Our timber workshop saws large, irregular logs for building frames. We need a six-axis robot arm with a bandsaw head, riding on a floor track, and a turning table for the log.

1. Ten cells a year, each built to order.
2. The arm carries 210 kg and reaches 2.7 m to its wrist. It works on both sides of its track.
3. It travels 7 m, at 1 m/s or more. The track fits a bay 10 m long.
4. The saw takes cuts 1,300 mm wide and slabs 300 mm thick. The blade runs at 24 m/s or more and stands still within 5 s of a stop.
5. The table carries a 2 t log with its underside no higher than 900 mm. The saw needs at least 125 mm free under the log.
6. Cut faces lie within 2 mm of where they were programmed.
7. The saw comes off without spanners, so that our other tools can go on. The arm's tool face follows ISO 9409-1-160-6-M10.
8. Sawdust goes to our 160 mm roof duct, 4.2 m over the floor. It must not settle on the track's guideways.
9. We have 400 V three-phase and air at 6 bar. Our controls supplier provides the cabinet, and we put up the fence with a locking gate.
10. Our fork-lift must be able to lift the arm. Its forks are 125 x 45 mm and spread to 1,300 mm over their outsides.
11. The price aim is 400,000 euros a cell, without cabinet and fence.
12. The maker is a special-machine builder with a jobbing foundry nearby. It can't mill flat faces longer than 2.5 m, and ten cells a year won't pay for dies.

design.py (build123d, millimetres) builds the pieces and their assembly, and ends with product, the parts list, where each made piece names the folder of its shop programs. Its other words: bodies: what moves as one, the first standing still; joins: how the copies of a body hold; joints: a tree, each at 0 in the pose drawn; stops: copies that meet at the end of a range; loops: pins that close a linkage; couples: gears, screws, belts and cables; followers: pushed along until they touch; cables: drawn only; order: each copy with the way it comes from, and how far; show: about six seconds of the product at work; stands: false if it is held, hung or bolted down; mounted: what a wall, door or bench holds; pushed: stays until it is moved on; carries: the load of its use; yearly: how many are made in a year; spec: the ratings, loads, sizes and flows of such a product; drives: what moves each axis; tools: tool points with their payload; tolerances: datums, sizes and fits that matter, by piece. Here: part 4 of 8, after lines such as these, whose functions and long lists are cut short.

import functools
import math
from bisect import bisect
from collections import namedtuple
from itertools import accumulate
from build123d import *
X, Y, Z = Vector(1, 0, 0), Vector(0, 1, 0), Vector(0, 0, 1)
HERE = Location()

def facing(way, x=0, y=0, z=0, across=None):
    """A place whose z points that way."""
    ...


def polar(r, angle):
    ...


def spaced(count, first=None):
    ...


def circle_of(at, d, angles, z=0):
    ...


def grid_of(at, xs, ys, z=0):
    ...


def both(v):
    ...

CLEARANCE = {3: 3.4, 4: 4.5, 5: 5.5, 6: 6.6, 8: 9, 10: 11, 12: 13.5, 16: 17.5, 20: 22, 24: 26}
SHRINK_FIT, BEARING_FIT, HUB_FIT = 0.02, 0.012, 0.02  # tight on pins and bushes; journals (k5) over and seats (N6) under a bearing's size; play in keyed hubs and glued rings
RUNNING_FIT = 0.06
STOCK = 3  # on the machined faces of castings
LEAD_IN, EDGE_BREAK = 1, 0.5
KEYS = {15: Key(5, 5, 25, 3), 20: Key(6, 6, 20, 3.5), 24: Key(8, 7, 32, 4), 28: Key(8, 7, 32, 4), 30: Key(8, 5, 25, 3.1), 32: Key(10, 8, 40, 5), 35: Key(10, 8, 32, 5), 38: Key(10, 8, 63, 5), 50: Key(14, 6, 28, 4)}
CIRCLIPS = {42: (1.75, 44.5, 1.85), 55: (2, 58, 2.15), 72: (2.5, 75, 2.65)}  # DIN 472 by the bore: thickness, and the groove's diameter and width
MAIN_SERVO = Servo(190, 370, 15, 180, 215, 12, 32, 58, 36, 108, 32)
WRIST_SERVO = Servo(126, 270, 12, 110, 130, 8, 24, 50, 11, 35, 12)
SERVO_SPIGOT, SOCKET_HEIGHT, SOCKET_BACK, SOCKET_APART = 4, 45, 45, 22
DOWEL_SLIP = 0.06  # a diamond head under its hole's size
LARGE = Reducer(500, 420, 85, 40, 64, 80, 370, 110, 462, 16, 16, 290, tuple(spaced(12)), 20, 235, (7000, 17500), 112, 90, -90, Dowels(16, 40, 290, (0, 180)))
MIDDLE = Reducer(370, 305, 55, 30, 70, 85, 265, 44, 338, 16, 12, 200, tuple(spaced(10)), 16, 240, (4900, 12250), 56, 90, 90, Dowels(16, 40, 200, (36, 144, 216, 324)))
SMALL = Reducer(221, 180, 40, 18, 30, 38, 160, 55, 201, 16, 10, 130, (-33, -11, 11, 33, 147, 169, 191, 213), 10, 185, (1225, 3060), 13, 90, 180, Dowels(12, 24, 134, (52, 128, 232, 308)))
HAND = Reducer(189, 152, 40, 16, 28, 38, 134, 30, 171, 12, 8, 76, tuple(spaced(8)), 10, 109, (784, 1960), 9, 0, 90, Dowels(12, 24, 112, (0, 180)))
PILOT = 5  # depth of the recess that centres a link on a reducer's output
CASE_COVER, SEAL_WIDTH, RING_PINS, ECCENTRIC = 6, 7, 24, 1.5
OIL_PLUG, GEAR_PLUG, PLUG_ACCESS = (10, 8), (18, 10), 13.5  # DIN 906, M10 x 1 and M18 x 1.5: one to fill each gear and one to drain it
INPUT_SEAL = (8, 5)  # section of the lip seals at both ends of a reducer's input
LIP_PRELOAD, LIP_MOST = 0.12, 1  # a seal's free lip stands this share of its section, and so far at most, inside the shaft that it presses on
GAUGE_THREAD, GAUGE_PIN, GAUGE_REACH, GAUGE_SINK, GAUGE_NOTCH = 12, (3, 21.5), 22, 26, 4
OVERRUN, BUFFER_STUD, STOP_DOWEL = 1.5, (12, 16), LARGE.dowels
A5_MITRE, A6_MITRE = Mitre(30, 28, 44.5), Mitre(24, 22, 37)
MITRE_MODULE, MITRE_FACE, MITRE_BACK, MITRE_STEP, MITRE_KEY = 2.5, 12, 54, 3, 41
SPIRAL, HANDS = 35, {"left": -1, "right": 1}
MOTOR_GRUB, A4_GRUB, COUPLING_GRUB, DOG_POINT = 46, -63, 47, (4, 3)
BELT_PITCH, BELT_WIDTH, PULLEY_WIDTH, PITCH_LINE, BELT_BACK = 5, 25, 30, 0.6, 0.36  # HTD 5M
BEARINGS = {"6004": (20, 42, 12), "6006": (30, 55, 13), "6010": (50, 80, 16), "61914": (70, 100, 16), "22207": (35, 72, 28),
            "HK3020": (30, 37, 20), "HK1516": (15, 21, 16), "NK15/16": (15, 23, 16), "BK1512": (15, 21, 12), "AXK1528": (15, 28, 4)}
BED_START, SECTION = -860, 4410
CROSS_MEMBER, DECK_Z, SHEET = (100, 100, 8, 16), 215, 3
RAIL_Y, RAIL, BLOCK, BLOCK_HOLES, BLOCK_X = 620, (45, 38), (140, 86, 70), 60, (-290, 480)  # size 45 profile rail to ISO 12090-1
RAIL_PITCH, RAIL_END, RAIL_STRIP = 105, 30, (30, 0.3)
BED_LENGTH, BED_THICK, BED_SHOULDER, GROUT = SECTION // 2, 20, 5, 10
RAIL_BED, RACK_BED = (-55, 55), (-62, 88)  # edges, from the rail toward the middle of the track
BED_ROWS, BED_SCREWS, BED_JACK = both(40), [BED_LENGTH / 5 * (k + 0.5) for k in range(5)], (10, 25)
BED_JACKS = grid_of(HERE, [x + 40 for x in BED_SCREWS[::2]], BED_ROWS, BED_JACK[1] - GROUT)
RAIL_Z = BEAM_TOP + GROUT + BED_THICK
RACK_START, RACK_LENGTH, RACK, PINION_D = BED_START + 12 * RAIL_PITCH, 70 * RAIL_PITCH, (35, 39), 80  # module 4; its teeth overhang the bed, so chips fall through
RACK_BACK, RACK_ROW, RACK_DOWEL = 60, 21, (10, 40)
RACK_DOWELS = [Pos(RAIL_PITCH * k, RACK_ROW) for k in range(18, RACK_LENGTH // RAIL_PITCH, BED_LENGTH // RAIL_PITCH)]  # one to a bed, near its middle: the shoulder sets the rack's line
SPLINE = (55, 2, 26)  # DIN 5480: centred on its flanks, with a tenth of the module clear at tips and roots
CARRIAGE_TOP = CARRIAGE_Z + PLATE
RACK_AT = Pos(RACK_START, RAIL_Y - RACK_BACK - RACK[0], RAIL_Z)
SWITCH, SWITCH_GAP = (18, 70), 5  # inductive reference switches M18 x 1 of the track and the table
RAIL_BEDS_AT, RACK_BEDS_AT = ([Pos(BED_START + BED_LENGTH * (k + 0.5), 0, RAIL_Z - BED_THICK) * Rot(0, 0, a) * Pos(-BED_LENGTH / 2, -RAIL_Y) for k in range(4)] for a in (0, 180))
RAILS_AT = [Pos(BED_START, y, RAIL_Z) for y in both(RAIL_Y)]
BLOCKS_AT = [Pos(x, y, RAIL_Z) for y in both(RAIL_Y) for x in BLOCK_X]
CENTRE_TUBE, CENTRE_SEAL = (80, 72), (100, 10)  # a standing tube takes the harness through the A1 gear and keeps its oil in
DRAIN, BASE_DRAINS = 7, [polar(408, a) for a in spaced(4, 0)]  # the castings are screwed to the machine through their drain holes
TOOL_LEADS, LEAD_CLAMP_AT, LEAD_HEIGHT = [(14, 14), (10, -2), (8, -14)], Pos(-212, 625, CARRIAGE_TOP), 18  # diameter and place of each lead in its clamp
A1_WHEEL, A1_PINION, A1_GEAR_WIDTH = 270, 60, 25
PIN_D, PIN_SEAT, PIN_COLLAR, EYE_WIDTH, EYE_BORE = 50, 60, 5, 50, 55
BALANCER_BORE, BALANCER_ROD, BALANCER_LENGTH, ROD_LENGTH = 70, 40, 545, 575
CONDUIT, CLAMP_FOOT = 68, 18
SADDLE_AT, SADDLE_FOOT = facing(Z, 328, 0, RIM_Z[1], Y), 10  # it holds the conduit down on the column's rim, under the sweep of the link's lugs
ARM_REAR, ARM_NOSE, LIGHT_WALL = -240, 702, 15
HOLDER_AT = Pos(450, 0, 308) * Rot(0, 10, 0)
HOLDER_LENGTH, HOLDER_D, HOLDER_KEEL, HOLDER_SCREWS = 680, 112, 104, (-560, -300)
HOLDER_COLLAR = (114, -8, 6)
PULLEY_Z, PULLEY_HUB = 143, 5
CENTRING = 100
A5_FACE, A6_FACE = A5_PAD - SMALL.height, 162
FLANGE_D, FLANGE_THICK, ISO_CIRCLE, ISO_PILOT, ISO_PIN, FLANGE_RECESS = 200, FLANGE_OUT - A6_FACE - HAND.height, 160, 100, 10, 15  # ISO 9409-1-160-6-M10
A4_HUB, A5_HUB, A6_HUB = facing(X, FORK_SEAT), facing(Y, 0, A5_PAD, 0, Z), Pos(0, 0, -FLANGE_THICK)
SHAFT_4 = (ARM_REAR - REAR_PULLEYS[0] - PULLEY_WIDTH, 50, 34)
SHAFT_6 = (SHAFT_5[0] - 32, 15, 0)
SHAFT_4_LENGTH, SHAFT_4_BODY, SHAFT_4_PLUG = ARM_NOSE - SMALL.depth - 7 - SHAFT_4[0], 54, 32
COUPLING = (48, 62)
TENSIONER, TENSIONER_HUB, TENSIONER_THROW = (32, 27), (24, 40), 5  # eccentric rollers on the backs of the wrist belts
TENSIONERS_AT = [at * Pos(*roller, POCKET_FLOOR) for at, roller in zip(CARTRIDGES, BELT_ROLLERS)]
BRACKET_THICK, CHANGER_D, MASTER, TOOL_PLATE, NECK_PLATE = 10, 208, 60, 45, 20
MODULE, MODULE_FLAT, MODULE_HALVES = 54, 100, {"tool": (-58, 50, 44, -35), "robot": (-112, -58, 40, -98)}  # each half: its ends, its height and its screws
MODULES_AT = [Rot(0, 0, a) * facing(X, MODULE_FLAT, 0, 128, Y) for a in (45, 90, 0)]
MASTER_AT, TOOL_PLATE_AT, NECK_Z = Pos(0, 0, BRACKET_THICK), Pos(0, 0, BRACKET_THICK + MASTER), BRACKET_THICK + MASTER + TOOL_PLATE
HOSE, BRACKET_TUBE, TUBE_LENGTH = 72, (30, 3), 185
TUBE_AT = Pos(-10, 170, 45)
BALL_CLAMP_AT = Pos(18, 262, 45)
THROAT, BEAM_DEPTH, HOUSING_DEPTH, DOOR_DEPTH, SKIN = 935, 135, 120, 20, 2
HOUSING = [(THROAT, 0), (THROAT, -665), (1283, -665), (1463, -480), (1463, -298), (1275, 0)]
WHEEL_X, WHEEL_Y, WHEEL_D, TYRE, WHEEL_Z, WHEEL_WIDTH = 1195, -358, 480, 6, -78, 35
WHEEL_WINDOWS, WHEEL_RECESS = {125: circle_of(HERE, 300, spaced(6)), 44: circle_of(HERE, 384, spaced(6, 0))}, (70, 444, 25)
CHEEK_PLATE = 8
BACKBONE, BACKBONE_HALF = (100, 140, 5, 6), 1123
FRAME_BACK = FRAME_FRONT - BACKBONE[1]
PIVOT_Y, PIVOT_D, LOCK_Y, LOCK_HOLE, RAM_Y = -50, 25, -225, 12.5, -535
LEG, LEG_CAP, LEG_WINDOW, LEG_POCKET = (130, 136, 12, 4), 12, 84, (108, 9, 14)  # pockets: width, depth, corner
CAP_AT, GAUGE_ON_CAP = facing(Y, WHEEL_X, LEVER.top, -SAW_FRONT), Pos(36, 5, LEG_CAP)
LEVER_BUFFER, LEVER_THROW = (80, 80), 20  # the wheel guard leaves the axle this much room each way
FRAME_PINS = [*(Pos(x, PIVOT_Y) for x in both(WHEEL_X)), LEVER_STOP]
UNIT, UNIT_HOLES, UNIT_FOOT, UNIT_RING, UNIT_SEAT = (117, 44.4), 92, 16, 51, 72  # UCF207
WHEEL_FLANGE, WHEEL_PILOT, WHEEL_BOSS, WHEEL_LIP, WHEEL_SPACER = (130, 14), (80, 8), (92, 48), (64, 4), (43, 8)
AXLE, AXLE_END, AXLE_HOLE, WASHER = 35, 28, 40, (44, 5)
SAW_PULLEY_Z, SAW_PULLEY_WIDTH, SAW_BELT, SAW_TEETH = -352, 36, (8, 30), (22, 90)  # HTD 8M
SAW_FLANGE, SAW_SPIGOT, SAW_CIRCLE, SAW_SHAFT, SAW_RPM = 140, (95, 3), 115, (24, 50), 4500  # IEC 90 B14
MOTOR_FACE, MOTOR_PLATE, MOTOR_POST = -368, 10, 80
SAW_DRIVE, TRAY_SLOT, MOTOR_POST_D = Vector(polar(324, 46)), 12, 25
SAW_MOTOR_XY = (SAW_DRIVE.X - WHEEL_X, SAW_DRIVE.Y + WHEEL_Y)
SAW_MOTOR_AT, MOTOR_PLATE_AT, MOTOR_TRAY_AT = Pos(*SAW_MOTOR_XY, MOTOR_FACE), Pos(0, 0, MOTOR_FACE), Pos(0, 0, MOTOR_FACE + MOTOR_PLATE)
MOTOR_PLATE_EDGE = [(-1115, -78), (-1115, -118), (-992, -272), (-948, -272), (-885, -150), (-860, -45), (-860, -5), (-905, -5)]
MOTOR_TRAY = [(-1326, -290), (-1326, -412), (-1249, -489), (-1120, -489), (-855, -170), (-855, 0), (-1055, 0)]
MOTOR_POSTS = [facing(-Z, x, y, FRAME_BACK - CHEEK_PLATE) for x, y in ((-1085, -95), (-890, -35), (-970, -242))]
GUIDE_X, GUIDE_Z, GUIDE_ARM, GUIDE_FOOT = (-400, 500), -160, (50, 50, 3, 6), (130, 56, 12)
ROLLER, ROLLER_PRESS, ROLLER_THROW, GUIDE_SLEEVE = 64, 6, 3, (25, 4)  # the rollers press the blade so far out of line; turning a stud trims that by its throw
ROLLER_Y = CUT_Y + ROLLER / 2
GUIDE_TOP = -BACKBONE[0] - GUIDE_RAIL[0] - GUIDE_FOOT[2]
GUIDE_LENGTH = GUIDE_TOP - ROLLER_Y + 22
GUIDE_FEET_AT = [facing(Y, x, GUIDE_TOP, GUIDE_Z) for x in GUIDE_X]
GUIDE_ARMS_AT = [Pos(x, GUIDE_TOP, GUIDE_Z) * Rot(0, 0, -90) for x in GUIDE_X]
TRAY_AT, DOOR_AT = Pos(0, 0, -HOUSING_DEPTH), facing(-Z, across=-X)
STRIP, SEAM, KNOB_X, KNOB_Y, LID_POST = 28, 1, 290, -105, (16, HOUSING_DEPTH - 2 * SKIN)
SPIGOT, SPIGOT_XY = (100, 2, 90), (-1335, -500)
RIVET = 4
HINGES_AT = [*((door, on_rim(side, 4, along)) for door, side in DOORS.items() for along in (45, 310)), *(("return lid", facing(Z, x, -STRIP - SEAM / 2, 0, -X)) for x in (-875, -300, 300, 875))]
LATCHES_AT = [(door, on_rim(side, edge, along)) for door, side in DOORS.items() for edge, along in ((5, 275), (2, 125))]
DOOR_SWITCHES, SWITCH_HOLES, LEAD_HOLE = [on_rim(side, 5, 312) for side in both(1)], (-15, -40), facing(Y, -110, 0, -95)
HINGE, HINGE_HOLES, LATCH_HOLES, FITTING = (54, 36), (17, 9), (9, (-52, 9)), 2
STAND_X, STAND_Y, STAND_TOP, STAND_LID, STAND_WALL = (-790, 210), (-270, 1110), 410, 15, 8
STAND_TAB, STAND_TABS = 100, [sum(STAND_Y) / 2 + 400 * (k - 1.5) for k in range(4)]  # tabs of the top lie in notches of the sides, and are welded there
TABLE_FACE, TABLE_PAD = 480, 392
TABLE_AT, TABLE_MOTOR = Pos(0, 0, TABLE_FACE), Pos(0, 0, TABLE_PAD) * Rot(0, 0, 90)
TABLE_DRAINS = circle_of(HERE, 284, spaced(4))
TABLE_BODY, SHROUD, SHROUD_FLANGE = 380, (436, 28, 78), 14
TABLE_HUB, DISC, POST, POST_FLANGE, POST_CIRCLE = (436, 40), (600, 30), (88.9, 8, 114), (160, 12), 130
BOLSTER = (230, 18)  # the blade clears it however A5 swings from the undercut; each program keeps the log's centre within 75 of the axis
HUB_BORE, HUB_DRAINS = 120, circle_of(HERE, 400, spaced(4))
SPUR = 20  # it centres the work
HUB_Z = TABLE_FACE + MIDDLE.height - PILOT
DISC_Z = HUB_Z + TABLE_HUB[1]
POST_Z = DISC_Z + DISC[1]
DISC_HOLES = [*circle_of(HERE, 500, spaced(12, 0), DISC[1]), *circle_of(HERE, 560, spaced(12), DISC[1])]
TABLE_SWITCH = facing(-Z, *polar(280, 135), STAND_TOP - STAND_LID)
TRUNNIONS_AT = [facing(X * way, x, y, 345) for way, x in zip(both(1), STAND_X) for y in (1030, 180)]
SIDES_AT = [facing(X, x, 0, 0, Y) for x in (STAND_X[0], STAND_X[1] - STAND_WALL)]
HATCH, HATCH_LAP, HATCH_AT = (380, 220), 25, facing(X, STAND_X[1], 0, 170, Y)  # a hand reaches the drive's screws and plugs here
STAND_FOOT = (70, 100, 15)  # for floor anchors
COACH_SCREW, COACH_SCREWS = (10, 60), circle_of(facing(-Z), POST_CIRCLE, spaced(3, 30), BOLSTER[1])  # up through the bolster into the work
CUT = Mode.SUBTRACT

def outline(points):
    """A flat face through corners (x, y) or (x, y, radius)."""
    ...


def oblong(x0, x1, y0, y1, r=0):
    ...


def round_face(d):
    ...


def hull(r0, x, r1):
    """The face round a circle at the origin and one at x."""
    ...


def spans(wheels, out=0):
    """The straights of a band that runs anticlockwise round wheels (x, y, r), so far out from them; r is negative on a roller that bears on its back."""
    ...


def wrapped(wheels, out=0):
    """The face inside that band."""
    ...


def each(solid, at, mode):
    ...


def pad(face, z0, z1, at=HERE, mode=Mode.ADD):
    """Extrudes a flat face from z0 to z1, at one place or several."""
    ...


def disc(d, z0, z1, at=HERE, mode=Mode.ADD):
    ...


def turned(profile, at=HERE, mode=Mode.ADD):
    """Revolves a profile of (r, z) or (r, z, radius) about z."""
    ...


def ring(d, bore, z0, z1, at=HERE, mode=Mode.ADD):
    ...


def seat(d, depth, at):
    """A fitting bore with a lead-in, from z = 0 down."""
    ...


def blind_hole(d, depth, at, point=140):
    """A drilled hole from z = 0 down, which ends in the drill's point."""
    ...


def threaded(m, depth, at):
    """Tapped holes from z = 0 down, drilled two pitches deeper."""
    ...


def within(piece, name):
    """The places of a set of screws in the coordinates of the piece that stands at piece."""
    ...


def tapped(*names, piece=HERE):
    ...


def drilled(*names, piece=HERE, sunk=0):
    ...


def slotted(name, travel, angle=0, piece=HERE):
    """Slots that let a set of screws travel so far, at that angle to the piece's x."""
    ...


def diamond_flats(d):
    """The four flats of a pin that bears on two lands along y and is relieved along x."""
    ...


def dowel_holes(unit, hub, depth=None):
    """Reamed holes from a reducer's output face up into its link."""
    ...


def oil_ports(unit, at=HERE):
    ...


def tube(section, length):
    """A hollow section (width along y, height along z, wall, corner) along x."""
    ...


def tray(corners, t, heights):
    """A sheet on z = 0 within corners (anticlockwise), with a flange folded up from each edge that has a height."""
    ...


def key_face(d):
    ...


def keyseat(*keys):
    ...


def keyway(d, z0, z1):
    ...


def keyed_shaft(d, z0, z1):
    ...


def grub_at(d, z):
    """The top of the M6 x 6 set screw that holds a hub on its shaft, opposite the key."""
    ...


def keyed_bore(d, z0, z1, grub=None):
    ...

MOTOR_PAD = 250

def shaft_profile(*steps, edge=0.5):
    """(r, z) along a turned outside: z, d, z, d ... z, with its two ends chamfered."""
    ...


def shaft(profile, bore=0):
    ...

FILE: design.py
def make_lever_cap():
    with BuildPart() as lever_cap:
        pad(oblong(*both(LEG[0] / 2 + 4), *both(BACKBONE[1] / 2), 8), 0, LEG_CAP)
        threaded(12, LEG_CAP, GAUGE_ON_CAP)
        drilled("lever cap", piece=CAP_AT)
    return lever_cap.part


PIVOT_PROFILE = shaft_profile(FRAME_BACK - CHEEK_PLATE, PIVOT_D - RUNNING_FIT, -HOUSING_DEPTH, 34, 5 - HOUSING_DEPTH)
COLLAR_Z = WHEEL_Z - WHEEL_SPACER[1] - BEARINGS["22207"][2]
AXLE_NOSE = (AXLE, COLLAR_Z - 10, WHEEL_SPACER[0], COLLAR_Z, AXLE + SHRINK_FIT, WHEEL_Z + WHEEL_WIDTH - 0.5)
DRIVE_AXLE_PROFILE = shaft_profile(SAW_PULLEY_Z, AXLE_END, SAW_PULLEY_Z + SAW_PULLEY_WIDTH, *AXLE_NOSE)
IDLER_AXLE_PROFILE = shaft_profile(FRAME_BACK - UNIT[1] - 2, *AXLE_NOSE)
AXLE_KEYS = [(AXLE, WHEEL_Z + 16.5), (AXLE_END, SAW_PULLEY_Z + SAW_PULLEY_WIDTH / 2)]
END_THREAD, PIN_BORE, IDLER_BORE = 23, (14, 120), (20, 185)  # the bores are for lightness
SPACER_PROFILE, SPACER_BORE = shaft_profile(0, *WHEEL_SPACER, edge=0.3), AXLE + 0.2


def make_pivot_pin():
    with BuildPart() as pin:
        shaft(PIVOT_PROFILE)
        threaded(10, END_THREAD, facing(-Z, 0, 0, PIVOT_PROFILE[0][1]))
        blind_hole(*PIN_BORE, Pos(0, 0, PIVOT_PROFILE[-1][1]))
    return pin.part


def axle(profile, keys):
    with BuildPart() as bar:
        shaft(profile)
        keyseat(*keys)
        threaded(10, END_THREAD, Pos(0, 0, profile[-1][1]))
    return bar.part


def make_drive_axle():
    return axle(DRIVE_AXLE_PROFILE, AXLE_KEYS)


def make_idler_axle():
    with BuildPart() as bar:
        add(axle(IDLER_AXLE_PROFILE, AXLE_KEYS[:1]))
        blind_hole(*IDLER_BORE, facing(-Z, 0, 0, IDLER_AXLE_PROFILE[0][1]))
    return bar.part


def make_wheel_spacer():
    with BuildPart() as spacer:
        shaft(SPACER_PROFILE, SPACER_BORE)
    return spacer.part


def make_end_washer():
    with BuildPart() as washer:
        ring(WASHER[0], CLEARANCE[10], 0, WASHER[1])
    return washer.part


def make_band_wheel():
    with BuildPart() as wheel:
        disc(WHEEL_D - 2 * TYRE, 0, WHEEL_WIDTH)
        ring(WHEEL_RECESS[1], WHEEL_RECESS[0], WHEEL_WIDTH - WHEEL_RECESS[2], WHEEL_WIDTH, mode=CUT)
        for d, places in WHEEL_WINDOWS.items():
            disc(d, 0, WHEEL_WIDTH, places, CUT)
        disc(AXLE, 0, WHEEL_WIDTH, mode=CUT)
        keyway(AXLE, 0, WHEEL_WIDTH)
    return wheel.part


def housing_corners(side, depth):
    """The outline of a wheel housing and its flanges; the edge toward the throat stays open for the blade."""
    corners = [(side * x, y) for x, y in HOUSING]
    return corners if side > 0 else [corners[1], corners[0], *corners[:1:-1]], SKIN, (0, *[depth] * 5)


def hinge_rivets(at, way):
    return grid_of(at, both(HINGE_HOLES[0]), (way * HINGE_HOLES[1],), FITTING)


def latch_rivets(at, way):
    return grid_of(at, both(LATCH_HOLES[0]), (LATCH_HOLES[1][way > 0],), FITTING)


# piece, body, place, rivets
FITTINGS = [*((piece, door if way > 0 else "saw", at, rivets(at, way)) for pieces, places, rivets in ((("Hinge", "Hinge leaf"), HINGES_AT, hinge_rivets), (("Latch", "Latch catch"), LATCHES_AT, latch_rivets))
              for piece, way in zip(pieces, both(1)) for door, at in places), *(("Door switch", "saw", at, grid_of(at, (0,), SWITCH_HOLES)) for at in DOOR_SWITCHES)]


def rivet_holes(piece):
    disc(RIVET + 0.2, -FITTING - SKIN - 0.5, 0, [piece.inverse() * p for *_, rivets in FITTINGS for p in rivets], CUT)


def wheel_housing(side):
    with BuildPart() as housing:
        tray(*housing_corners(side, HOUSING_DEPTH - DOOR_DEPTH - SEAM))
        pad(oblong(*both(WHEEL_FLANGE[0] / 2 + (LEVER_THROW if side > 0 else 3)), *both(WHEEL_FLANGE[0] / 2 + 3), 10), 0, SKIN, Pos(side * WHEEL_X, WHEEL_Y), CUT)
        disc(38, 0, SKIN, FRAME_PINS, CUT)
        if side < 0:
            disc(SPIGOT[0] - 8, 0, SKIN, Pos(*SPIGOT_XY), CUT)
            disc(22, 0, SKIN, Pos(-WHEEL_X, LOCK_Y), CUT)
        drilled("housings", piece=TRAY_AT)
        rivet_holes(TRAY_AT)
    return housing.part


def make_drive_housing():
    return wheel_housing(-1)


def make_idler_housing():
    return wheel_housing(1)


def wheel_door(side):
    with BuildPart() as door:
        tray(*housing_corners(-side, DOOR_DEPTH))
        rivet_holes(DOOR_AT)
    return door.part


def make_drive_door():
    return wheel_door(-1)


def make_idler_door():
    return wheel_door(1)


RETURN_HALF = THROAT - SEAM
FRONT_AT = Pos(0, 0, -SKIN)


def make_return_channel():
    with BuildPart() as channel:
        tray([(-RETURN_HALF, -BEAM_DEPTH), (RETURN_HALF, -BEAM_DEPTH), (RETURN_HALF, 0), (-RETURN_HALF, 0)], SKIN, (HOUSING_DEPTH - SKIN, 0) * 2)
        disc(14, -SKIN, 0, TRAY_AT.inverse() * LEAD_HOLE, CUT)
        drilled("channel", piece=TRAY_AT)
    return channel.part


def make_hinge_strip():
    with BuildPart() as strip:
        pad(oblong(*both(RETURN_HALF), -STRIP, 0), 0, SKIN)
        rivet_holes(FRONT_AT)
    return strip.part


def make_return_lid():
    with BuildPart() as lid:
        pad(oblong(*both(RETURN_HALF), -BEAM_DEPTH, -STRIP - SEAM, 2), 0, SKIN)
        disc(CLEARANCE[6], 0, SKIN, grid_of(HERE, both(KNOB_X), (KNOB_Y,)), CUT)
        rivet_holes(FRONT_AT)
    return lid.part


def make_lid_post():
    with BuildPart() as post:
        disc(LID_POST[0], 0, LID_POST[1])
        threaded(6, 15, Pos(0, 0, LID_POST[1]))
    return post.part


def make_dust_spigot():
    with BuildPart() as spigot:
        ring(SPIGOT[0], SPIGOT[0] - 2 * SPIGOT[1], 0, SPIGOT[2])
    return spigot.part


def make_guide_arm():
    with BuildPart() as arm:
        tube(GUIDE_ARM, GUIDE_LENGTH)
        disc(GUIDE_SLEEVE[0], *both(GUIDE_ARM[1]), Pos(GUIDE_TOP - ROLLER_Y, 0), CUT)
        drilled("nozzle", piece=GUIDE_ARMS_AT[1])
    return arm.part


def make_guide_sleeve():
    with BuildPart() as sleeve:
        ring(GUIDE_SLEEVE[0], GUIDE_SLEEVE[0] - 2 * GUIDE_SLEEVE[1], 0, GUIDE_ARM[1])
    return sleeve.part


def make_guide_foot():
    with BuildPart() as foot:
        pad(oblong(*both(GUIDE_FOOT[0] / 2), *both(GUIDE_FOOT[1] / 2), 6), 0, GUIDE_FOOT[2])
        drilled("guides", piece=GUIDE_FEET_AT[0])
    return foot.part


def motor_holes(spigot, piece):
    disc(spigot, 0, MOTOR_PLATE, Pos(*SAW_MOTOR_XY), CUT)
    drilled("saw motor", piece=piece)
    slotted("motor tray", TRAY_SLOT, math.degrees(math.atan2(SAW_DRIVE.Y, SAW_DRIVE.X)), piece)  # the motor slides to tension the belt


def make_motor_plate():
    with BuildPart() as motor_plate:
        pad(outline([(*p, 15) for p in MOTOR_PLATE_EDGE]), 0, MOTOR_PLATE)
        motor_holes(SAW_SPIGOT[0] + 0.4, MOTOR_PLATE_AT)
    return motor_plate.part


def make_motor_tray():
    with BuildPart() as motor_tray:
        tray(MOTOR_TRAY, SKIN, [68] * len(MOTOR_TRAY))  # its flanges guard the belt
        motor_holes(40, MOTOR_TRAY_AT)
    return motor_tray.part


def make_motor_post():
    with BuildPart() as post:
        disc(MOTOR_POST_D, 0, MOTOR_POST)
        tapped("motor tray", piece=MOTOR_POSTS[0])
    return post.part


# ---------------------------------------------------------------- positioner
STAND_HEIGHT = STAND_TOP - STAND_LID


def make_stand_top():
    with BuildPart() as top:
        pad(oblong(STAND_X[0] + STAND_WALL + SEAM, STAND_X[1] - STAND_WALL - SEAM, *STAND_Y), 0, STAND_LID)
        pad(oblong(*STAND_X, *both(STAND_TAB / 2)), 0, STAND_LID, grid_of(HERE, (0,), STAND_TABS))
        disc(MOTOR_PAD + 46, 0, STAND_LID, mode=CUT)  # the motor lifts out with its housing
        disc(SWITCH[0], -STAND_LID, 0, Pos(0, 0, -STAND_HEIGHT) * TABLE_SWITCH, CUT)
        drilled("table housing", piece=Pos(0, 0, STAND_HEIGHT))
    return top.part


def make_stand_side():
    with BuildPart() as side:
        pad(oblong(*STAND_Y, 0, STAND_TOP - 3), 0, STAND_WALL)
        pad(oblong(*both(STAND_TAB / 2 + SEAM), STAND_HEIGHT, STAND_TOP), 0, STAND_WALL, grid_of(HERE, STAND_TABS, (0,)), CUT)
        disc(CLEARANCE[16], -STAND_WALL, 0, [SIDES_AT[0].inverse() * at for at in TRUNNIONS_AT], CUT)
    return side.part


def hatch_face(lap):
    return oblong(*both(HATCH[0] / 2 + lap), *both(HATCH[1] / 2 + lap), 12)


def make_hatch_side():
    with BuildPart() as side:
        add(make_stand_side())
        pad(hatch_face(0), -STAND_WALL, 0, SIDES_AT[1].inverse() * HATCH_AT, CUT)
        tapped("hatch", piece=SIDES_AT[1])
    return side.part


def make_hatch_cover():
    with BuildPart() as cover:
        pad(hatch_face(HATCH_LAP), 0, SHEET)
        drilled("hatch", piece=HATCH_AT)
    return cover.part


def make_stand_foot():
    length, half = STAND_FOOT[0], STAND_FOOT[1] / 2
    with BuildPart() as foot:
        pad(outline([(0, -half), (length, -half, 15), (length, half, 15), (0, half)]), 0, STAND_FOOT[2])
        disc(CLEARANCE[16], 0, STAND_FOOT[2], Pos(length - 30, 0), CUT)
    return foot.part


def make_stand_end():
    with BuildPart() as end:
        pad(oblong(STAND_X[0] + STAND_WALL, STAND_X[1] - STAND_WALL, 0, STAND_HEIGHT), 0, STAND_WALL)
        pad(oblong(*both(45), -40, 80, 20), 0, STAND_WALL, mode=CUT)  # for the motor's leads
    return end.part


@functools.cache
def table_skin():
    with BuildPart() as skin:
        turned([(0, TABLE_PAD - STOCK), (MOTOR_PAD / 2, TABLE_PAD - STOCK), (MOTOR_PAD / 2 + 1, STAND_TOP - STOCK), (TABLE_BODY / 2, STAND_TOP - STOCK), (TABLE_BODY / 2 + 3, TABLE_FACE - SHROUD_FLANGE, 5),
                (SHROUD[0] / 2 - 1, TABLE_FACE - SHROUD_FLANGE, 3), (SHROUD[0] / 2, TABLE_FACE + 2), (SHROUD[0] / 2 - 0.2, TABLE_FACE + STOCK), (0, TABLE_FACE + STOCK)])
    return skin.part


@functools.cache
def table_room():
    floor = TABLE_FACE - MIDDLE.depth - 6
    with BuildPart() as room:
        turned([(0, TABLE_PAD - 40), (MAIN_SERVO.spigot / 2 - STOCK, TABLE_PAD - 40), (MAIN_SERVO.spigot / 2 - STOCK, floor), (MIDDLE.pilot / 2 + 3, floor, 4), (MIDDLE.pilot / 2 + 3, TABLE_FACE - 26),
                (MIDDLE.pilot / 2 - STOCK, TABLE_FACE - 20), (MIDDLE.pilot / 2 - STOCK, TABLE_FACE + 40), (0, TABLE_FACE + 40)])
    return room.part

def make_table_housing():
    with BuildPart() as housing:
        add(table_skin())
        add(table_room(), mode=CUT)
        disc(SHROUD[0] + 4, 0, 10, TABLE_AT, CUT)
        seat(MIDDLE.pilot, 26, TABLE_AT)
        ring(TABLE_BODY + 4, MOTOR_PAD + 12, STAND_TOP - 10, STAND_TOP, mode=CUT)
        disc(MOTOR_PAD + 10, -10, 0, TABLE_MOTOR, CUT)
        seat(MAIN_SERVO.spigot, 28, TABLE_MOTOR * facing(-Z))
        disc(DRAIN, TABLE_PAD, TABLE_FACE, TABLE_DRAINS, CUT)
        drilled("shroud")
        tapped("table housing", "table case", "table motor")
    return housing.part


def make_table_shroud():
    with BuildPart() as shroud:
        ring(SHROUD[0], SHROUD[0] - 2 * SHROUD[1], 0, SHROUD[2])
        disc(PLUG_ACCESS, 0, 2 * SHROUD[1], oil_ports(MIDDLE), CUT)
        tapped("shroud", piece=TABLE_AT)
    return shroud.part


def make_table_hub():
    with BuildPart() as hub:
        disc(TABLE_HUB[0], 0, TABLE_HUB[1])
        disc(HUB_BORE, 0, TABLE_HUB[1], mode=CUT)
        seat(MIDDLE.hub, PILOT, facing(-Z))
        disc(DRAIN, 0, TABLE_HUB[1], HUB_DRAINS, CUT)
        dowel_holes(MIDDLE, Pos(0, 0, PILOT), TABLE_HUB[1])
        drilled("disc", piece=Pos(0, 0, HUB_Z))
    return hub.part


def make_table_disc():
    with BuildPart() as table:
        shaft(shaft_profile(0, *DISC, edge=EDGE_BREAK))
        drilled("disc", piece=Pos(0, 0, DISC_Z), sunk=DISC[1])
        disc(10, -DISC[1], 0, DISC_HOLES, CUT)
        tapped("post", piece=Pos(0, 0, DISC_Z))
    return table.part


def make_post():
    with BuildPart() as post:
        ring(POST[0], POST[0] - 2 * POST[1], 0, POST[2])
    return post.part


def make_post_flange():
    with BuildPart() as post_flange:
        ring(POST_FLANGE[0], SPUR, 0, POST_FLANGE[1])
        drilled("post", piece=Pos(0, 0, POST_Z))
    return post_flange.part


def make_bolster():
    with BuildPart() as bolster:
        ring(BOLSTER[0], SPUR, -BOLSTER[1], 0)
        disc(CLEARANCE[COACH_SCREW[0]], -BOLSTER[1], 0, circle_of(HERE, POST_CIRCLE, spaced(6)), CUT)  # a key reaches the post's screws through these holes
    return bolster.part


# ---------------------------------------------------------------- bought: motors and gearing
def hexagon(across_flats):
    return outline([polar(across_flats / math.sqrt(3), a) for a in spaced(6, 0)])


def octagon(square, corner):
    a, b = square / 2, square / 2 - corner
    return outline([(a, -b), (a, b), (b, a), (-b, a), (-a, b), (-a, -b), (-b, -a), (b, -a)])


def servo_rooms(servo):
    """Diameter, rear and front of the rotor's, the brake's and the resolver's room."""
    s, l = servo.square, servo.length
    return (0.52 * s, -0.6 * l, -0.12 * l), (0.66 * s, -0.8 * l, -0.66 * l), (0.36 * s, -0.96 * l, -0.87 * l)


def servo_stator(servo):
    s, l = servo.square, servo.length
    with BuildPart() as stator:
        pad(oblong(*both(s / 2), *both(s / 2), s / 10), -servo.plate, 0)
        pad(octagon(s, 0.3 * s + 10 * (servo is WRIST_SERVO)), -0.82 * l, -servo.plate)
        pad(octagon(s - 8, 0.3 * s + 8 * (servo is WRIST_SERVO)), -l, -0.82 * l)
        disc(servo.spigot - RUNNING_FIT, 0, SERVO_SPIGOT)
        for d, y in ((30, SOCKET_APART), (24, -SOCKET_APART)):  # keyed power and resolver plugs
            turned([(0, -6), (d / 2, -6), (d / 2, 14), (d / 2 + 2, 14), (d / 2 + 2, 30), (d / 2 - 3, SOCKET_HEIGHT), (0, SOCKET_HEIGHT)], facing(X, s / 2, y, SOCKET_BACK - l))
        for room in servo_rooms(servo):
            disc(*room, mode=CUT)
        disc(servo.shaft + RUNNING_FIT, -0.9 * l, SERVO_SPIGOT, mode=CUT)
        disc(CLEARANCE[servo.screw], -servo.plate, 0, circle_of(HERE, servo.circle, spaced(4)), CUT)
    return stator.part


def servo_rotor(servo):
    d, rear, front = servo_rooms(servo)[0]
    with BuildPart() as rotor:
        disc(servo.shaft, -0.95 * servo.length, 12)
        keyed_shaft(servo.shaft, 12, servo.shaft_length)
        disc(d - 2, rear + 0.1, front - 0.1)
    return rotor.part


def servo_ring(servo, room):
    d, rear, front = servo_rooms(servo)[room]
    with BuildPart() as part:
        ring(d, servo.shaft + 1, rear + 2, front)
    return part.part


def reducer_layout(unit):
    """Bore of the case, section of its main bearings, and the rear and front of the room for the discs."""
    size = round(0.035 * unit.pilot + 4)
    return (unit.pilot + unit.hub) / 2, size, CASE_COVER + 2 + size - unit.depth, unit.neck - SEAL_WIDTH - size


def reducer_case(unit):
    bore, size, rear, front = reducer_layout(unit)
    with BuildPart() as case:
        shaft(shaft_profile(-unit.depth, unit.pilot - RUNNING_FIT, 0, unit.flange, unit.rim, unit.pilot, unit.neck, edge=LEAD_IN), unit.bore + RUNNING_FIT)
        disc(bore, CASE_COVER - unit.depth, unit.neck, mode=CUT)
        disc(0.6 * size, rear, front, circle_of(HERE, bore, spaced(RING_PINS)))
        disc(CLEARANCE[unit.case_screw], 0, unit.rim, circle_of(HERE, unit.case_circle, spaced(unit.case_count)), CUT)
        disc(unit.bore + 2 * INPUT_SEAL[0], -unit.depth, INPUT_SEAL[1] - unit.depth, mode=CUT)
        disc(OIL_PLUG[0], -OIL_PLUG[1] - 2, 0, oil_ports(unit), CUT)
        disc(6, (bore - unit.flange) / 2 - 1, 0, oil_ports(unit), CUT)
        pad(outline([(0, -2), (0, 2), (-2, 0)]), bore / 2 - 1, unit.pilot / 2, Rot(0, 0, unit.notch) * facing(X, 0, 0, unit.neck), CUT)
    return case.part


def reducer_posts(unit):
    return 0.13 * unit.hub, circle_of(HERE, 0.62 * unit.hub, spaced(6))


def reducer_carrier(unit):
    bore, size, rear, front = reducer_layout(unit)
    with BuildPart() as carrier:
        shaft(shaft_profile(rear - size, bore - 2 * size - RUNNING_FIT, front + size + 0.1, unit.hub - RUNNING_FIT, unit.height), unit.bore + RUNNING_FIT)
        disc(bore, rear, front, mode=CUT)
        d, places = reducer_posts(unit)
        disc(d, rear, front, places)
        threaded(unit.hub_screw, hub_thread(unit), circle_of(HERE, unit.hub_circle, unit.hub_angles, unit.height))
        dowel_holes(unit, Pos(0, 0, unit.height), -unit.dowels.length / 2 - 1)
        disc(unit.bore + 2 * INPUT_SEAL[0], unit.neck - INPUT_SEAL[1], unit.height, mode=CUT)
        if unit is SMALL:
            disc(CENTRING + 0.1, unit.height - PILOT, unit.height, mode=CUT)
            tapped("nose", piece=A4_HUB * Pos(0, 0, -unit.height))
    return carrier.part


def hub_thread(unit):
    return 1.5 * unit.hub_screw + 5


def reducer_discs(unit):
    bore, size, rear, front = reducer_layout(unit)
    d, places = reducer_posts(unit)
    outside, middle = bore - 0.6 * size - 2 * ECCENTRIC - 1, (rear + front) / 2
    with BuildPart() as discs:
        for at, z0, z1 in ((Pos(ECCENTRIC, 0), rear, middle - 0.5), (Rot(0, 0, 180) * Pos(ECCENTRIC, 0), middle + 0.5, front)):
            ring(outside, unit.bore + 2 * ECCENTRIC + 1, z0, z1, at)
            disc(1.6 * size, z0, z1, circle_of(at, outside + size, spaced(RING_PINS - 1)), CUT)
            disc(d + 2 * ECCENTRIC + 0.2, z0, z1, [at * p for p in places], CUT)
    return discs.part


def reducer_bearings(unit):
    bore, size, rear, front = reducer_layout(unit)
    with BuildPart() as bearings:
        ring(bore, bore - 2 * size, 0, size, [Pos(0, 0, rear - size), Pos(0, 0, front)])
    return bearings.part


def reducer_seal(unit):
    r, outside, back = unit.hub / 2, reducer_layout(unit)[0] / 2, 1 - SEAL_WIDTH
    edge = r - LIP_PRELOAD * (outside - r)
    with BuildPart() as lip:
        turned([(r + 1, back), (outside, back), (outside, 0), (r + 1, 0), (edge, back + 3), (edge, back + 2)], Pos(0, 0, unit.neck))
    return lip.part


def shaft_seal(bore, d, width):
    r = bore / 2
    edge = r - min(LIP_PRELOAD * (d / 2 - r), LIP_MOST)
    with BuildPart() as lip:
        turned([(r + 1, 0), (d / 2 + 0.02, 0), (d / 2 + 0.02, width), (d / 2 - 2, width), (d / 2 - 2, 2), (r + 3, 2), (r + 3, width - 1), (r + 1, width - 1), (edge, width - 2), (edge, width - 2.5)])
    return lip.part


def input_seal(unit):
    return shaft_seal(unit.bore, unit.bore + 2 * INPUT_SEAL[0], INPUT_SEAL[1])


def motor_socket(at):
    """The keyed bore that takes a main motor's shaft; z = at on its flange."""
    keyed_bore(MAIN_SERVO.shaft, at, at + MAIN_SERVO.shaft_length + 2, at + MOTOR_GRUB)


def make_a1_input():
    gear = -LARGE.depth - 4
    with BuildPart() as shaft_:
        shaft(shaft_profile(gear - A1_GEAR_WIDTH, A1_WHEEL - 1, gear, LARGE.bore, LARGE.neck), CENTRE_TUBE[0] + 6)
    return shaft_.part


def make_a1_pinion():
    with BuildPart() as pinion:
        disc(A1_PINION - 1, MAIN_SERVO.shaft_length - A1_GEAR_WIDTH, MAIN_SERVO.shaft_length)
        motor_socket(0)
    return pinion.part


def coaxial_input(unit, motor):
    with BuildPart() as shaft_:
        disc(MIDDLE.bore, motor + 14, 0)
        disc(unit.bore, -unit.depth - 2, unit.neck)
        motor_socket(motor)
    return shaft_.part


def make_a4_input():
    end = SHAFT_4[0] + SHAFT_4_LENGTH - ARM_NOSE
    with BuildPart() as shaft_:
        shaft(shaft_profile(end - SHAFT_4_PLUG, 68, -SMALL.depth - 1, SMALL.bore, SMALL.neck), SHAFT_4[2])
        keyed_bore(SHAFT_4[1], end - SHAFT_4_PLUG, end + 1, A4_GRUB)
    return shaft_.part


def make_a5_input():
    pulley = PULLEY_Z - PULLEY_HUB - A5_FACE
    with BuildPart() as shaft_:
        shaft(shaft_profile(-SMALL.depth, SMALL.bore, SMALL.neck, 28, pulley))
        keyed_shaft(20, pulley, pulley + PULLEY_HUB + PULLEY_WIDTH)
    return shaft_.part


def make_a6_input():
    with BuildPart() as shaft_:
        disc(HAND.bore, MITRE_BACK - A6_FACE, HAND.neck)
        keyed_shaft(20, A6_MITRE.toe - A6_FACE, MITRE_BACK - A6_FACE)
    return shaft_.part


def mitre_gear(mitre, bore, step, hand):
    """A spiral bevel gear with a 45 degree cone; z = 0 is its apex, and step is the diameter that meets its bearing."""
    r, m, half = MITRE_MODULE * mitre.teeth / 2, MITRE_MODULE, math.sqrt(0.5)
    flank = [(-1.25 * m, 0.9 * m), (-0.4 * m, 0.83 * m), (0.3 * m, 0.6 * m), (1.35 * m, 0.15 * m)]  # height over the pitch cone, half the thickness
    gap = [Vector(*polar(r + h * half, side * (180 / mitre.teeth - math.degrees(w / (r + h * half)))), r - h * half) for side in both(1) for h, w in flank[::side]]
    toe, tip, back = 1 - MITRE_FACE * half / r, (r + m * half, r - m * half), (r - 1.1 * m, r + 1.1 * m)
    wound = lambda p: p.rotate(Axis.Z, HANDS[hand] * math.degrees(math.tan(math.radians(SPIRAL)) / half * math.log(p.length * half / r)))
    with BuildPart() as gear:
        turned([(0, mitre.toe), (2 * r * toe - mitre.toe, mitre.toe), (toe * tip[0], toe * tip[1]), tip, back, (0, back[1])])
        each(Solid.make_loft([Wire.make_polygon([wound(p * share) for p in gap]) for share in (0.65, 0.75, 0.85, 0.95, 1.05)]), [Rot(0, 0, a) for a in spaced(mitre.teeth)], CUT)
        disc(bore + 16, r, MITRE_BACK - MITRE_STEP)
        disc(step, r, MITRE_BACK)
        keyed_bore(bore, 0, MITRE_BACK, mitre.grub)
    return gear.part


def pulley_radius(teeth, pitch):
    return teeth * pitch / 2 / math.pi - PITCH_LINE


def pulley(teeth, bore, hub=0, pitch=BELT_PITCH, width=PULLEY_WIDTH, flanged=True):
    r = pulley_radius(teeth, pitch)
    with BuildPart() as wheel:
        disc(2 * r, 0, width)
        disc(0.62 * pitch, 0, width, circle_of(HERE, 2 * r - 0.2 * pitch, spaced(teeth)), CUT)
        if flanged:
            disc(2 * r + 7, 0, 1.5, [HERE, Pos(0, 0, width - 1.5)])
        if hub:
            disc(bore + 7, 0, hub + width * (hub > 0))
        keyed_bore(bore, -10, width + 10, width / 2)
    return wheel.part


def make_axle_pulley():
    rim = 2 * pulley_radius(SAW_TEETH[1], SAW_BELT[0]) - 20
    with BuildPart() as wheel:
        add(pulley(SAW_TEETH[1], AXLE_END, pitch=SAW_BELT[0], width=SAW_PULLEY_WIDTH, flanged=False))
        ring(rim, 56, 0, SAW_PULLEY_WIDTH - 10, mode=CUT)
        disc(48, 0, SAW_PULLEY_WIDTH, circle_of(HERE, 140, spaced(6)), CUT)
        disc(8, 20, rim, grub_at(AXLE_END, SAW_PULLEY_WIDTH / 2), CUT)
    return wheel.part


def belt(teeth, apart, pitch=BELT_PITCH, width=BELT_WIDTH, rollers=()):
    """A toothed belt round a pulley at the origin and one at x = apart, under its tension rollers."""
    back, (r0, r1) = BELT_BACK * pitch, (pulley_radius(n, pitch) for n in teeth)
    wheels = [(0, 0, r0), *((x, y, -TENSIONER[0] / 2 - back) for x, y in rollers), (apart, 0, r1)]
    with BuildPart() as band:
        pad(wrapped(wheels, back), *both(width / 2))
        pad(wrapped(wheels), *both(width / 2), mode=CUT)
        tooth = outline([(-0.3 * pitch, -0.2), (-0.16 * pitch, 0.4 * pitch), (0.16 * pitch, 0.4 * pitch), (0.3 * pitch, -0.2)])
        pad(tooth, *both(width / 2), [facing(Z, *a, b - a) * Pos(x, 0) for a, b in spans(wheels) for x in range(3 * pitch, int((b - a).length) - 3 * pitch, pitch)])
    return band.part


def bearing_ring(name, outer):
    bore, d, width = BEARINGS[name]
    race = bore + 0.32 * (d - bore)
    with BuildPart() as race_:
        ring(*((d, race + RUNNING_FIT) if outer else (race, bore)), 0, width)
        ring(race + 2 + RUNNING_FIT * outer, race - 1, width / 3 - 0.03 * outer, 2 * width / 3 + 0.03 * outer, mode=CUT if outer else Mode.ADD)  # the row of balls
    return race_.part


def needle_bearing(name):
    bore, d, width = BEARINGS[name]
    with BuildPart() as needles:
        ring(d, bore + RUNNING_FIT - HUB_FIT, 0, width)
        if name.startswith("BK"):
            disc(d, 0, 1)
    return needles.part


def circlip(bore):
    thickness, groove, _ = CIRCLIPS[bore]
    with BuildPart() as clip:
        disc(groove, 0, thickness)
        disc(0.85 * groove, 0, thickness, Pos(0.02 * groove, 0), CUT)
        pad(oblong(0, groove, *both(bore / 12)), 0, thickness, mode=CUT)
    return clip.part


def make_coupling():
    with BuildPart() as coupling:
        disc(COUPLING[0], 0, COUPLING[1])
        keyed_bore(WRIST_SERVO.shaft, 0, 33)  # it slides on the motor's key as the forearm warms
        keyed_bore(SHAFT_6[1], 33, COUPLING[1], COUPLING_GRUB)
    return coupling.part


def make_tensioner_hub():
    d, height = TENSIONER_HUB
    with BuildPart() as hub:
        shaft(shaft_profile(0, d + 4, height - TENSIONER[1] - 1.1, d, height - 0.9, d + 4, height, edge=0.3))
        drilled("tensioner 1", piece=TENSIONERS_AT[0])
        disc(11, 0, height, within(TENSIONERS_AT[0], "tensioner 1"), CUT)
    return hub.part


def plain_ring(d, bore, length):
    with BuildPart() as part:
        ring(d, bore, 0, length)
    return part.part


def parallel_key(d):
    with BuildPart() as key:
        pad(key_face(d), 0, KEYS[d].height)
    return key.part


# ---------------------------------------------------------------- bought: fasteners and fittings
CAP_HEADS = {3: 5.5, 6: 10, 8: 13, 10: 16, 12: 18, 16: 24, 20: 30}
BUTTON_HEADS = {4: 7.6, 6: 10.5, 8: 14}
BOLT_HEADS = {6: (10, 4), 8: (13, 5.3), 10: (16, 6.4), 12: (18, 7.5), 16: (24, 10), 24: (36, 15)}


@functools.cache
def screw(kind, m, length):
    with BuildPart() as part:
        turned([(0, -length), (m / 2 - 0.6, -length), (m / 2, 0.6 - length), (m / 2, 0), (0, 0)])
        if kind == "Cap screw":
            disc(CAP_HEADS[m], 0, m)
            pad(hexagon(0.8 * m), 0.45 * m, m, mode=CUT)
        elif kind == "Button screw":
            turned([(0, 0), (BUTTON_HEADS[m] / 2, 0), (BUTTON_HEADS[m] / 2, 0.12 * m), (0.45 * m, 0.55 * m), (0, 0.55 * m)])
            pad(hexagon(0.62 * m), 0.2 * m, m, mode=CUT)
        else:
            pad(hexagon(BOLT_HEADS[m][0]), 0, BOLT_HEADS[m][1])
    return part.part


def nut(m, height, collar=0):
    with BuildPart() as part:
        pad(hexagon(BOLT_HEADS[m][0]), 0, height)
        disc(1.35 * m, 0, height + collar)
        disc(m, 0, height + collar, mode=CUT)
    return part.part


def standoff(m, across, length, stud):
    with BuildPart() as part:
        pad(hexagon(across), 0, length)
        disc(m, -stud, 0)
        disc(m, length - 2 * m, length, mode=CUT)
    return part.part


def studded(profile, m, stud):
    """A round fitting on z = 0 with a threaded stud under it."""
    with BuildPart() as part:
        turned([(0, -stud), (m / 2, -stud), (m / 2, 0), *profile, (0, profile[-1][1])])
    return part.part


def screw_plug(m, length):
    with BuildPart() as plug:
        shaft(shaft_profile(-length, m, 0))
        pad(hexagon(m / 2), -length / 2, 0, mode=CUT)
    return plug.part


def make_dog_screw():
    with BuildPart() as grub:
        shaft(shaft_profile(-6 - DOG_POINT[1], DOG_POINT[0] - RUNNING_FIT, -6, 6, 1, edge=0.3))
    return grub.part


def stop_buffer(buffer):
    r, nose = buffer.d / 2, buffer.nose / 2
    return studded([(nose + 4, 0), (r, 0.2 * buffer.length, 20), (r, 0.7 * buffer.length, 20), (nose, buffer.length)], *BUFFER_STUD)


def make_gauge_cartridge():
    with BuildPart() as gauge:
        add(studded([(10, 0), (10, 7), (7, 7), (7, 12), (9, 12), (9, 22, 2)], GAUGE_THREAD, GAUGE_THREAD))
        turned([(0, -GAUGE_PIN[1]), (0.2, -GAUGE_PIN[1]), (GAUGE_PIN[0] / 2, 2.5 - GAUGE_PIN[1]), (GAUGE_PIN[0] / 2, 0), (0, 0)])
    return gauge.part


def clamp_ring(d, height):
    r = d / 2 + 14
    turned([(d / 2, -17), (r, -17, 3), (r, -9), (r - 4, -9), (r - 4, -2), (r, -2), (r, 2), (r - 4, 2), (r - 4, 9), (r, 9), (r, 17, 3), (d / 2, 17)], facing(X, 0, 0, height))


def conduit_clamp(d):
    middle = d / 2 + CLAMP_FOOT
    with BuildPart() as clamp:
        clamp_ring(d, middle)
        pad(oblong(*both(15), *both(15), 4), 0, 14)
        pad(oblong(*both(12), *both(7), 3), middle - 10, middle + 10, grid_of(HERE, (0,), both(d / 2 + 14)))  # hinge and catch
        disc(12, -16, 0)
    return clamp.part


def make_conduit_saddle():
    with BuildPart() as saddle:
        clamp_ring(CONDUIT, CONDUIT / 2)
        pad(oblong(*both(15), *both(61), 4), 0, SADDLE_FOOT)
        pad(oblong(*both(20), *both(CONDUIT / 2 - 4)), 0, CONDUIT / 2, mode=CUT)
        pad(oblong(*both(20), *both(CONDUIT)), -CONDUIT, 0, mode=CUT)
        drilled("saddle", piece=SADDLE_AT)
    return saddle.part


def make_protector():
    with BuildPart() as protector:
        turned([(HOSE / 2, -28), (44, -28), (54, 0, 50), (44, 28), (HOSE / 2, 28)])
        ring(110, 96, *both(1), mode=CUT)
    return protector.part


def make_tube_plug():
    shank = BRACKET_TUBE[0] / 2 - BRACKET_TUBE[1] + 0.2
    with BuildPart() as plug:
        turned([(0, -12), (shank, -12, 1), (shank, 0), (BRACKET_TUBE[0] / 2, 0), (BRACKET_TUBE[0] / 2, 4, 2), (0, 4)])
    return plug.part


def make_ball_clamp():
    lug = BALL_CLAMP_AT.inverse() * TUBE_AT
    with BuildPart() as clamp:
        turned([(0, -74), (44, -74), (66, -24, 45), (50, 10), (65, 10), (65, 15), (53, 15), (53, 23), (65, 23), (65, 27), (53, 27), (53, 35), (65, 35), (65, 42, 3), (0, 42)])
        pad(hull(24, lug.position.Y, 26), *both(20), Plane.YZ.location)
        pad(oblong(*both(9), *both(68), 4), 10, 42)
        pad(oblong(48, 64, *both(2)), 12, 38, [Rot(0, 0, a + b) for a in (0, 180) for b in (0, *both(40))])
        disc(HOSE, -80, 50, mode=CUT)
        disc(BRACKET_TUBE[0], *both(30), facing(X, 0, lug.position.Y), CUT)
    return clamp.part


def make_hose_holder():
    r, rear = HOLDER_D / 2, -HOLDER_LENGTH
    with BuildPart() as holder:
        turned([(0, rear), (r, rear, 40), (r, -46), (r + 8, -46, 3), (r + 8, 0, 8), (0, 0)], facing(X))
        turned([(0, rear + 6), (40, rear + 6, 30), (40, -60), (46, -60), (46, -30, 4), (0, -30)], facing(X, 0, 88, 14))
        pad(oblong(rear + 10, -50, -r - 12, 140, 40), *both(6))  # the joint of its two shells
        ring(HOLDER_D + 10, HOLDER_D - 10, 0, 10, [facing(X, x) for x in (-180, -330, -480)])
        disc(16, *both(11), grid_of(HERE, (-110, -255, -405, -555), (-r - 4, 132)))
        pad(oblong(HOLDER_SCREWS[0] - 25, HOLDER_SCREWS[1] + 25, *both(HOLDER_KEEL / 2)), -94, -10)
        disc(HOSE + 2, rear + 60, 0, facing(X), CUT)
        disc(*HOLDER_COLLAR, facing(X), CUT)
        disc(64, rear + 60, 0, facing(X, 0, 88, 14), CUT)
        pad(oblong(rear + 50, rear + 150, -10, 98), -12, 26, mode=CUT)  # the leads turn back here
        tapped("holder left", "holder right", piece=HOLDER_AT)
    return holder.part


def make_holder_collar():
    d, back, front = HOLDER_COLLAR
    with BuildPart() as collar:
        turned([(HOSE / 2 + 1, back), (d / 2, back), (d / 2, front, 4), (HOSE / 2 + 1, front, 8)])
    return collar.part


def make_cable_tie():
    thick, thin = (d / 2 for d, _ in TOOL_LEADS[:2])
    with BuildPart() as tie:
        pad(hull(thick + 1.5, thick + thin, thin + 1.5), *both(3.8))
        pad(oblong(-thick - 7, -thick, *both(5), 1), *both(6))
        pad(hull(thick, thick + thin, thin), *both(6), mode=CUT)
    return tie.part


def module_screws(half):
    return [f"{half} module {k + 1}" for k in range(len(MODULES_AT))]


def module_flats(half, piece):
    pad(oblong(*both(MODULE), *both(3 * MODULE)), 0, 10, [piece.inverse() * at for at in MODULES_AT], CUT)
    tapped(*module_screws(half), piece=piece)


def make_changer_master():
    with BuildPart() as master:
        shaft(shaft_profile(-BRACKET_THICK - 4, ISO_PILOT - RUNNING_FIT, 0, CHANGER_D, MASTER, 100, MASTER + 28, edge=1), 60)
        ring(CHANGER_D, CHANGER_D - 6, 24, 30, mode=CUT)
        pad(round_face(ISO_PIN - DOWEL_SLIP) & diamond_flats(ISO_PIN), -BRACKET_THICK - 10, 0, Pos(ISO_CIRCLE / 2, 0))  # the pilot centres it, so it is ordered with a diamond pin
        drilled("master", piece=MASTER_AT, sunk=MASTER)
        module_flats("robot", MASTER_AT)
    return master.part


def make_changer_plate():
    with BuildPart() as plate:
        shaft(shaft_profile(0, CHANGER_D, TOOL_PLATE, edge=1), 100)
        drilled("tool plate", piece=TOOL_PLATE_AT, sunk=TOOL_PLATE)
        module_flats("tool", TOOL_PLATE_AT)
    return plate.part


def changer_module(half, plugs):
    """One half of a module; the sprung contacts and self-sealing air ports lie in the face that meets the other half."""
    y0, y1, height, _ = MODULE_HALVES[half]
    with BuildPart() as module:
        pad(oblong(*both(MODULE / 2), y0, y1, 6), 0, height)
        chamfer(module.edges().group_by(Axis.Z)[-1], 3)
        disc(20, 0, 18, plugs)
        drilled(module_screws(half)[0], piece=MODULES_AT[0], sunk=height)
    return module.part


def make_balancer_cylinder():
    with BuildPart() as cylinder:
        disc(110, *both(EYE_WIDTH / 2), facing(Y))
        turned([(0, 30), (24, 30), (24, 52), (46, 62), (46, BALANCER_LENGTH, 5), (0, BALANCER_LENGTH)], facing(X))
        pad(oblong(470, 520, *both(30), 5), *both(140))
        turned([(0, 290), (62, 290, 55), (62, 450, 42), (18, 450), (18, 472), (0, 472)], [facing(X, 0, 0, z) for z in both(112)])  # accumulators
        disc(50, 0, 22, facing(-Y, 495, -30, 85))  # gauge
        disc(BALANCER_BORE + RUNNING_FIT, 62, BALANCER_LENGTH - 25, facing(X), CUT)
        disc(BALANCER_ROD + RUNNING_FIT, 100, BALANCER_LENGTH, facing(X), CUT)
        disc(EYE_BORE, *both(EYE_WIDTH), facing(Y), CUT)
    return cylinder.part


def make_balancer_rod():
    with BuildPart() as rod:
        disc(90, *both(EYE_WIDTH / 2), facing(Y))
        disc(BALANCER_ROD, -ROD_LENGTH, -30, facing(X))
        disc(BALANCER_BORE, -ROD_LENGTH, 25 - ROD_LENGTH, facing(X))
        disc(EYE_BORE, *both(EYE_WIDTH), facing(Y), CUT)
    return rod.part


# ---------------------------------------------------------------- bought: track
def rail_section(play=0):
    w, h = RAIL[0] / 2 + play, RAIL[1] + play
    half = [(w, 0), (w, 14 + play), (w - 5, 19 + play), (w - 5, 24 - play), (w, 29 - play), (w, h)]
    return outline([*half, *((-y, z) for y, z in half[::-1])])


def rail_strip(mode):
    pad(oblong(RAIL_END + 8, 2 * SECTION - RAIL_END - 8, *both(RAIL_STRIP[0] / 2)), RAIL[1] - RAIL_STRIP[1], RAIL[1], mode=mode)


def make_rail():
    with BuildPart() as rail:
        pad(rail_section(), RAIL_END, 2 * SECTION - RAIL_END, Plane.YZ.location)
        rail_strip(CUT)
        drilled("rails", piece=RAILS_AT[0], sunk=RAIL[1])
    return rail.part


def make_rail_strip():
    with BuildPart() as strip:
        rail_strip(Mode.ADD)
    return strip.part


def make_rail_block():
    with BuildPart() as block:
        pad(oblong(*both(BLOCK[0] / 2), *both(BLOCK[1] / 2), 4), 10, BLOCK[2])
        pad(oblong(*both(BLOCK[0] / 2 + 16), *both(BLOCK[1] / 2 - 2)), 11, BLOCK[2] - 11)  # oil reservoirs
        pad(oblong(*both(BLOCK[0] / 2 + 18), *both(BLOCK[1] / 2 - 5)), 12, BLOCK[2] - 14)  # scrapers
        pad(rail_section(RUNNING_FIT / 2), *both(BLOCK[0]), Plane.YZ.location, CUT)
        tapped("blocks", piece=BLOCKS_AT[0])
    return block.part


def make_rack():
    with BuildPart() as rack:
        pad(oblong(0, RACK_LENGTH, 0, RACK[0]), 0, RACK[1])
        disc(RACK_DOWEL[0], 0, RACK[1], RACK_DOWELS, CUT)
        drilled("rack", piece=RACK_AT, sunk=RACK[1])
    return rack.part


def make_grout():
    with BuildPart() as grout:
        pad(oblong(0, BED_LENGTH, *RAIL_BED), -GROUT, 0)
        disc(BED_JACK[0], -BED_JACK[1], 0, BED_JACKS, CUT)
        drilled("beds", piece=RAIL_BEDS_AT[0])
    return grout.part


PINION_Z = RAIL_Z - CARRIAGE_TOP


def spline_face(clear=0):
    """The shaft's outline; a hub has the same flanks, and stands so many modules further out along them."""
    d, module, teeth = SPLINE
    tip, root, step, corners = d / 2 - 0.1 * module, d / 2 - 1.1 * module, 360 / teeth, []
    for a in spaced(teeth):
        for side in both(1):
            foot, head = Vector(polar(root, a + side * 0.34 * step)), Vector(polar(tip, a + side * 0.16 * step))
            corners += [p + (head - foot) * clear for p in (head, foot)[::side]]
    return outline([(p.X, p.Y) for p in corners])


def make_track_pinion():
    with BuildPart() as pinion:
        disc(PINION_D - 1, PINION_Z, PINION_Z + RACK[1])
        pad(spline_face(clear=0.1), PINION_Z, 0, mode=CUT)
    return pinion.part
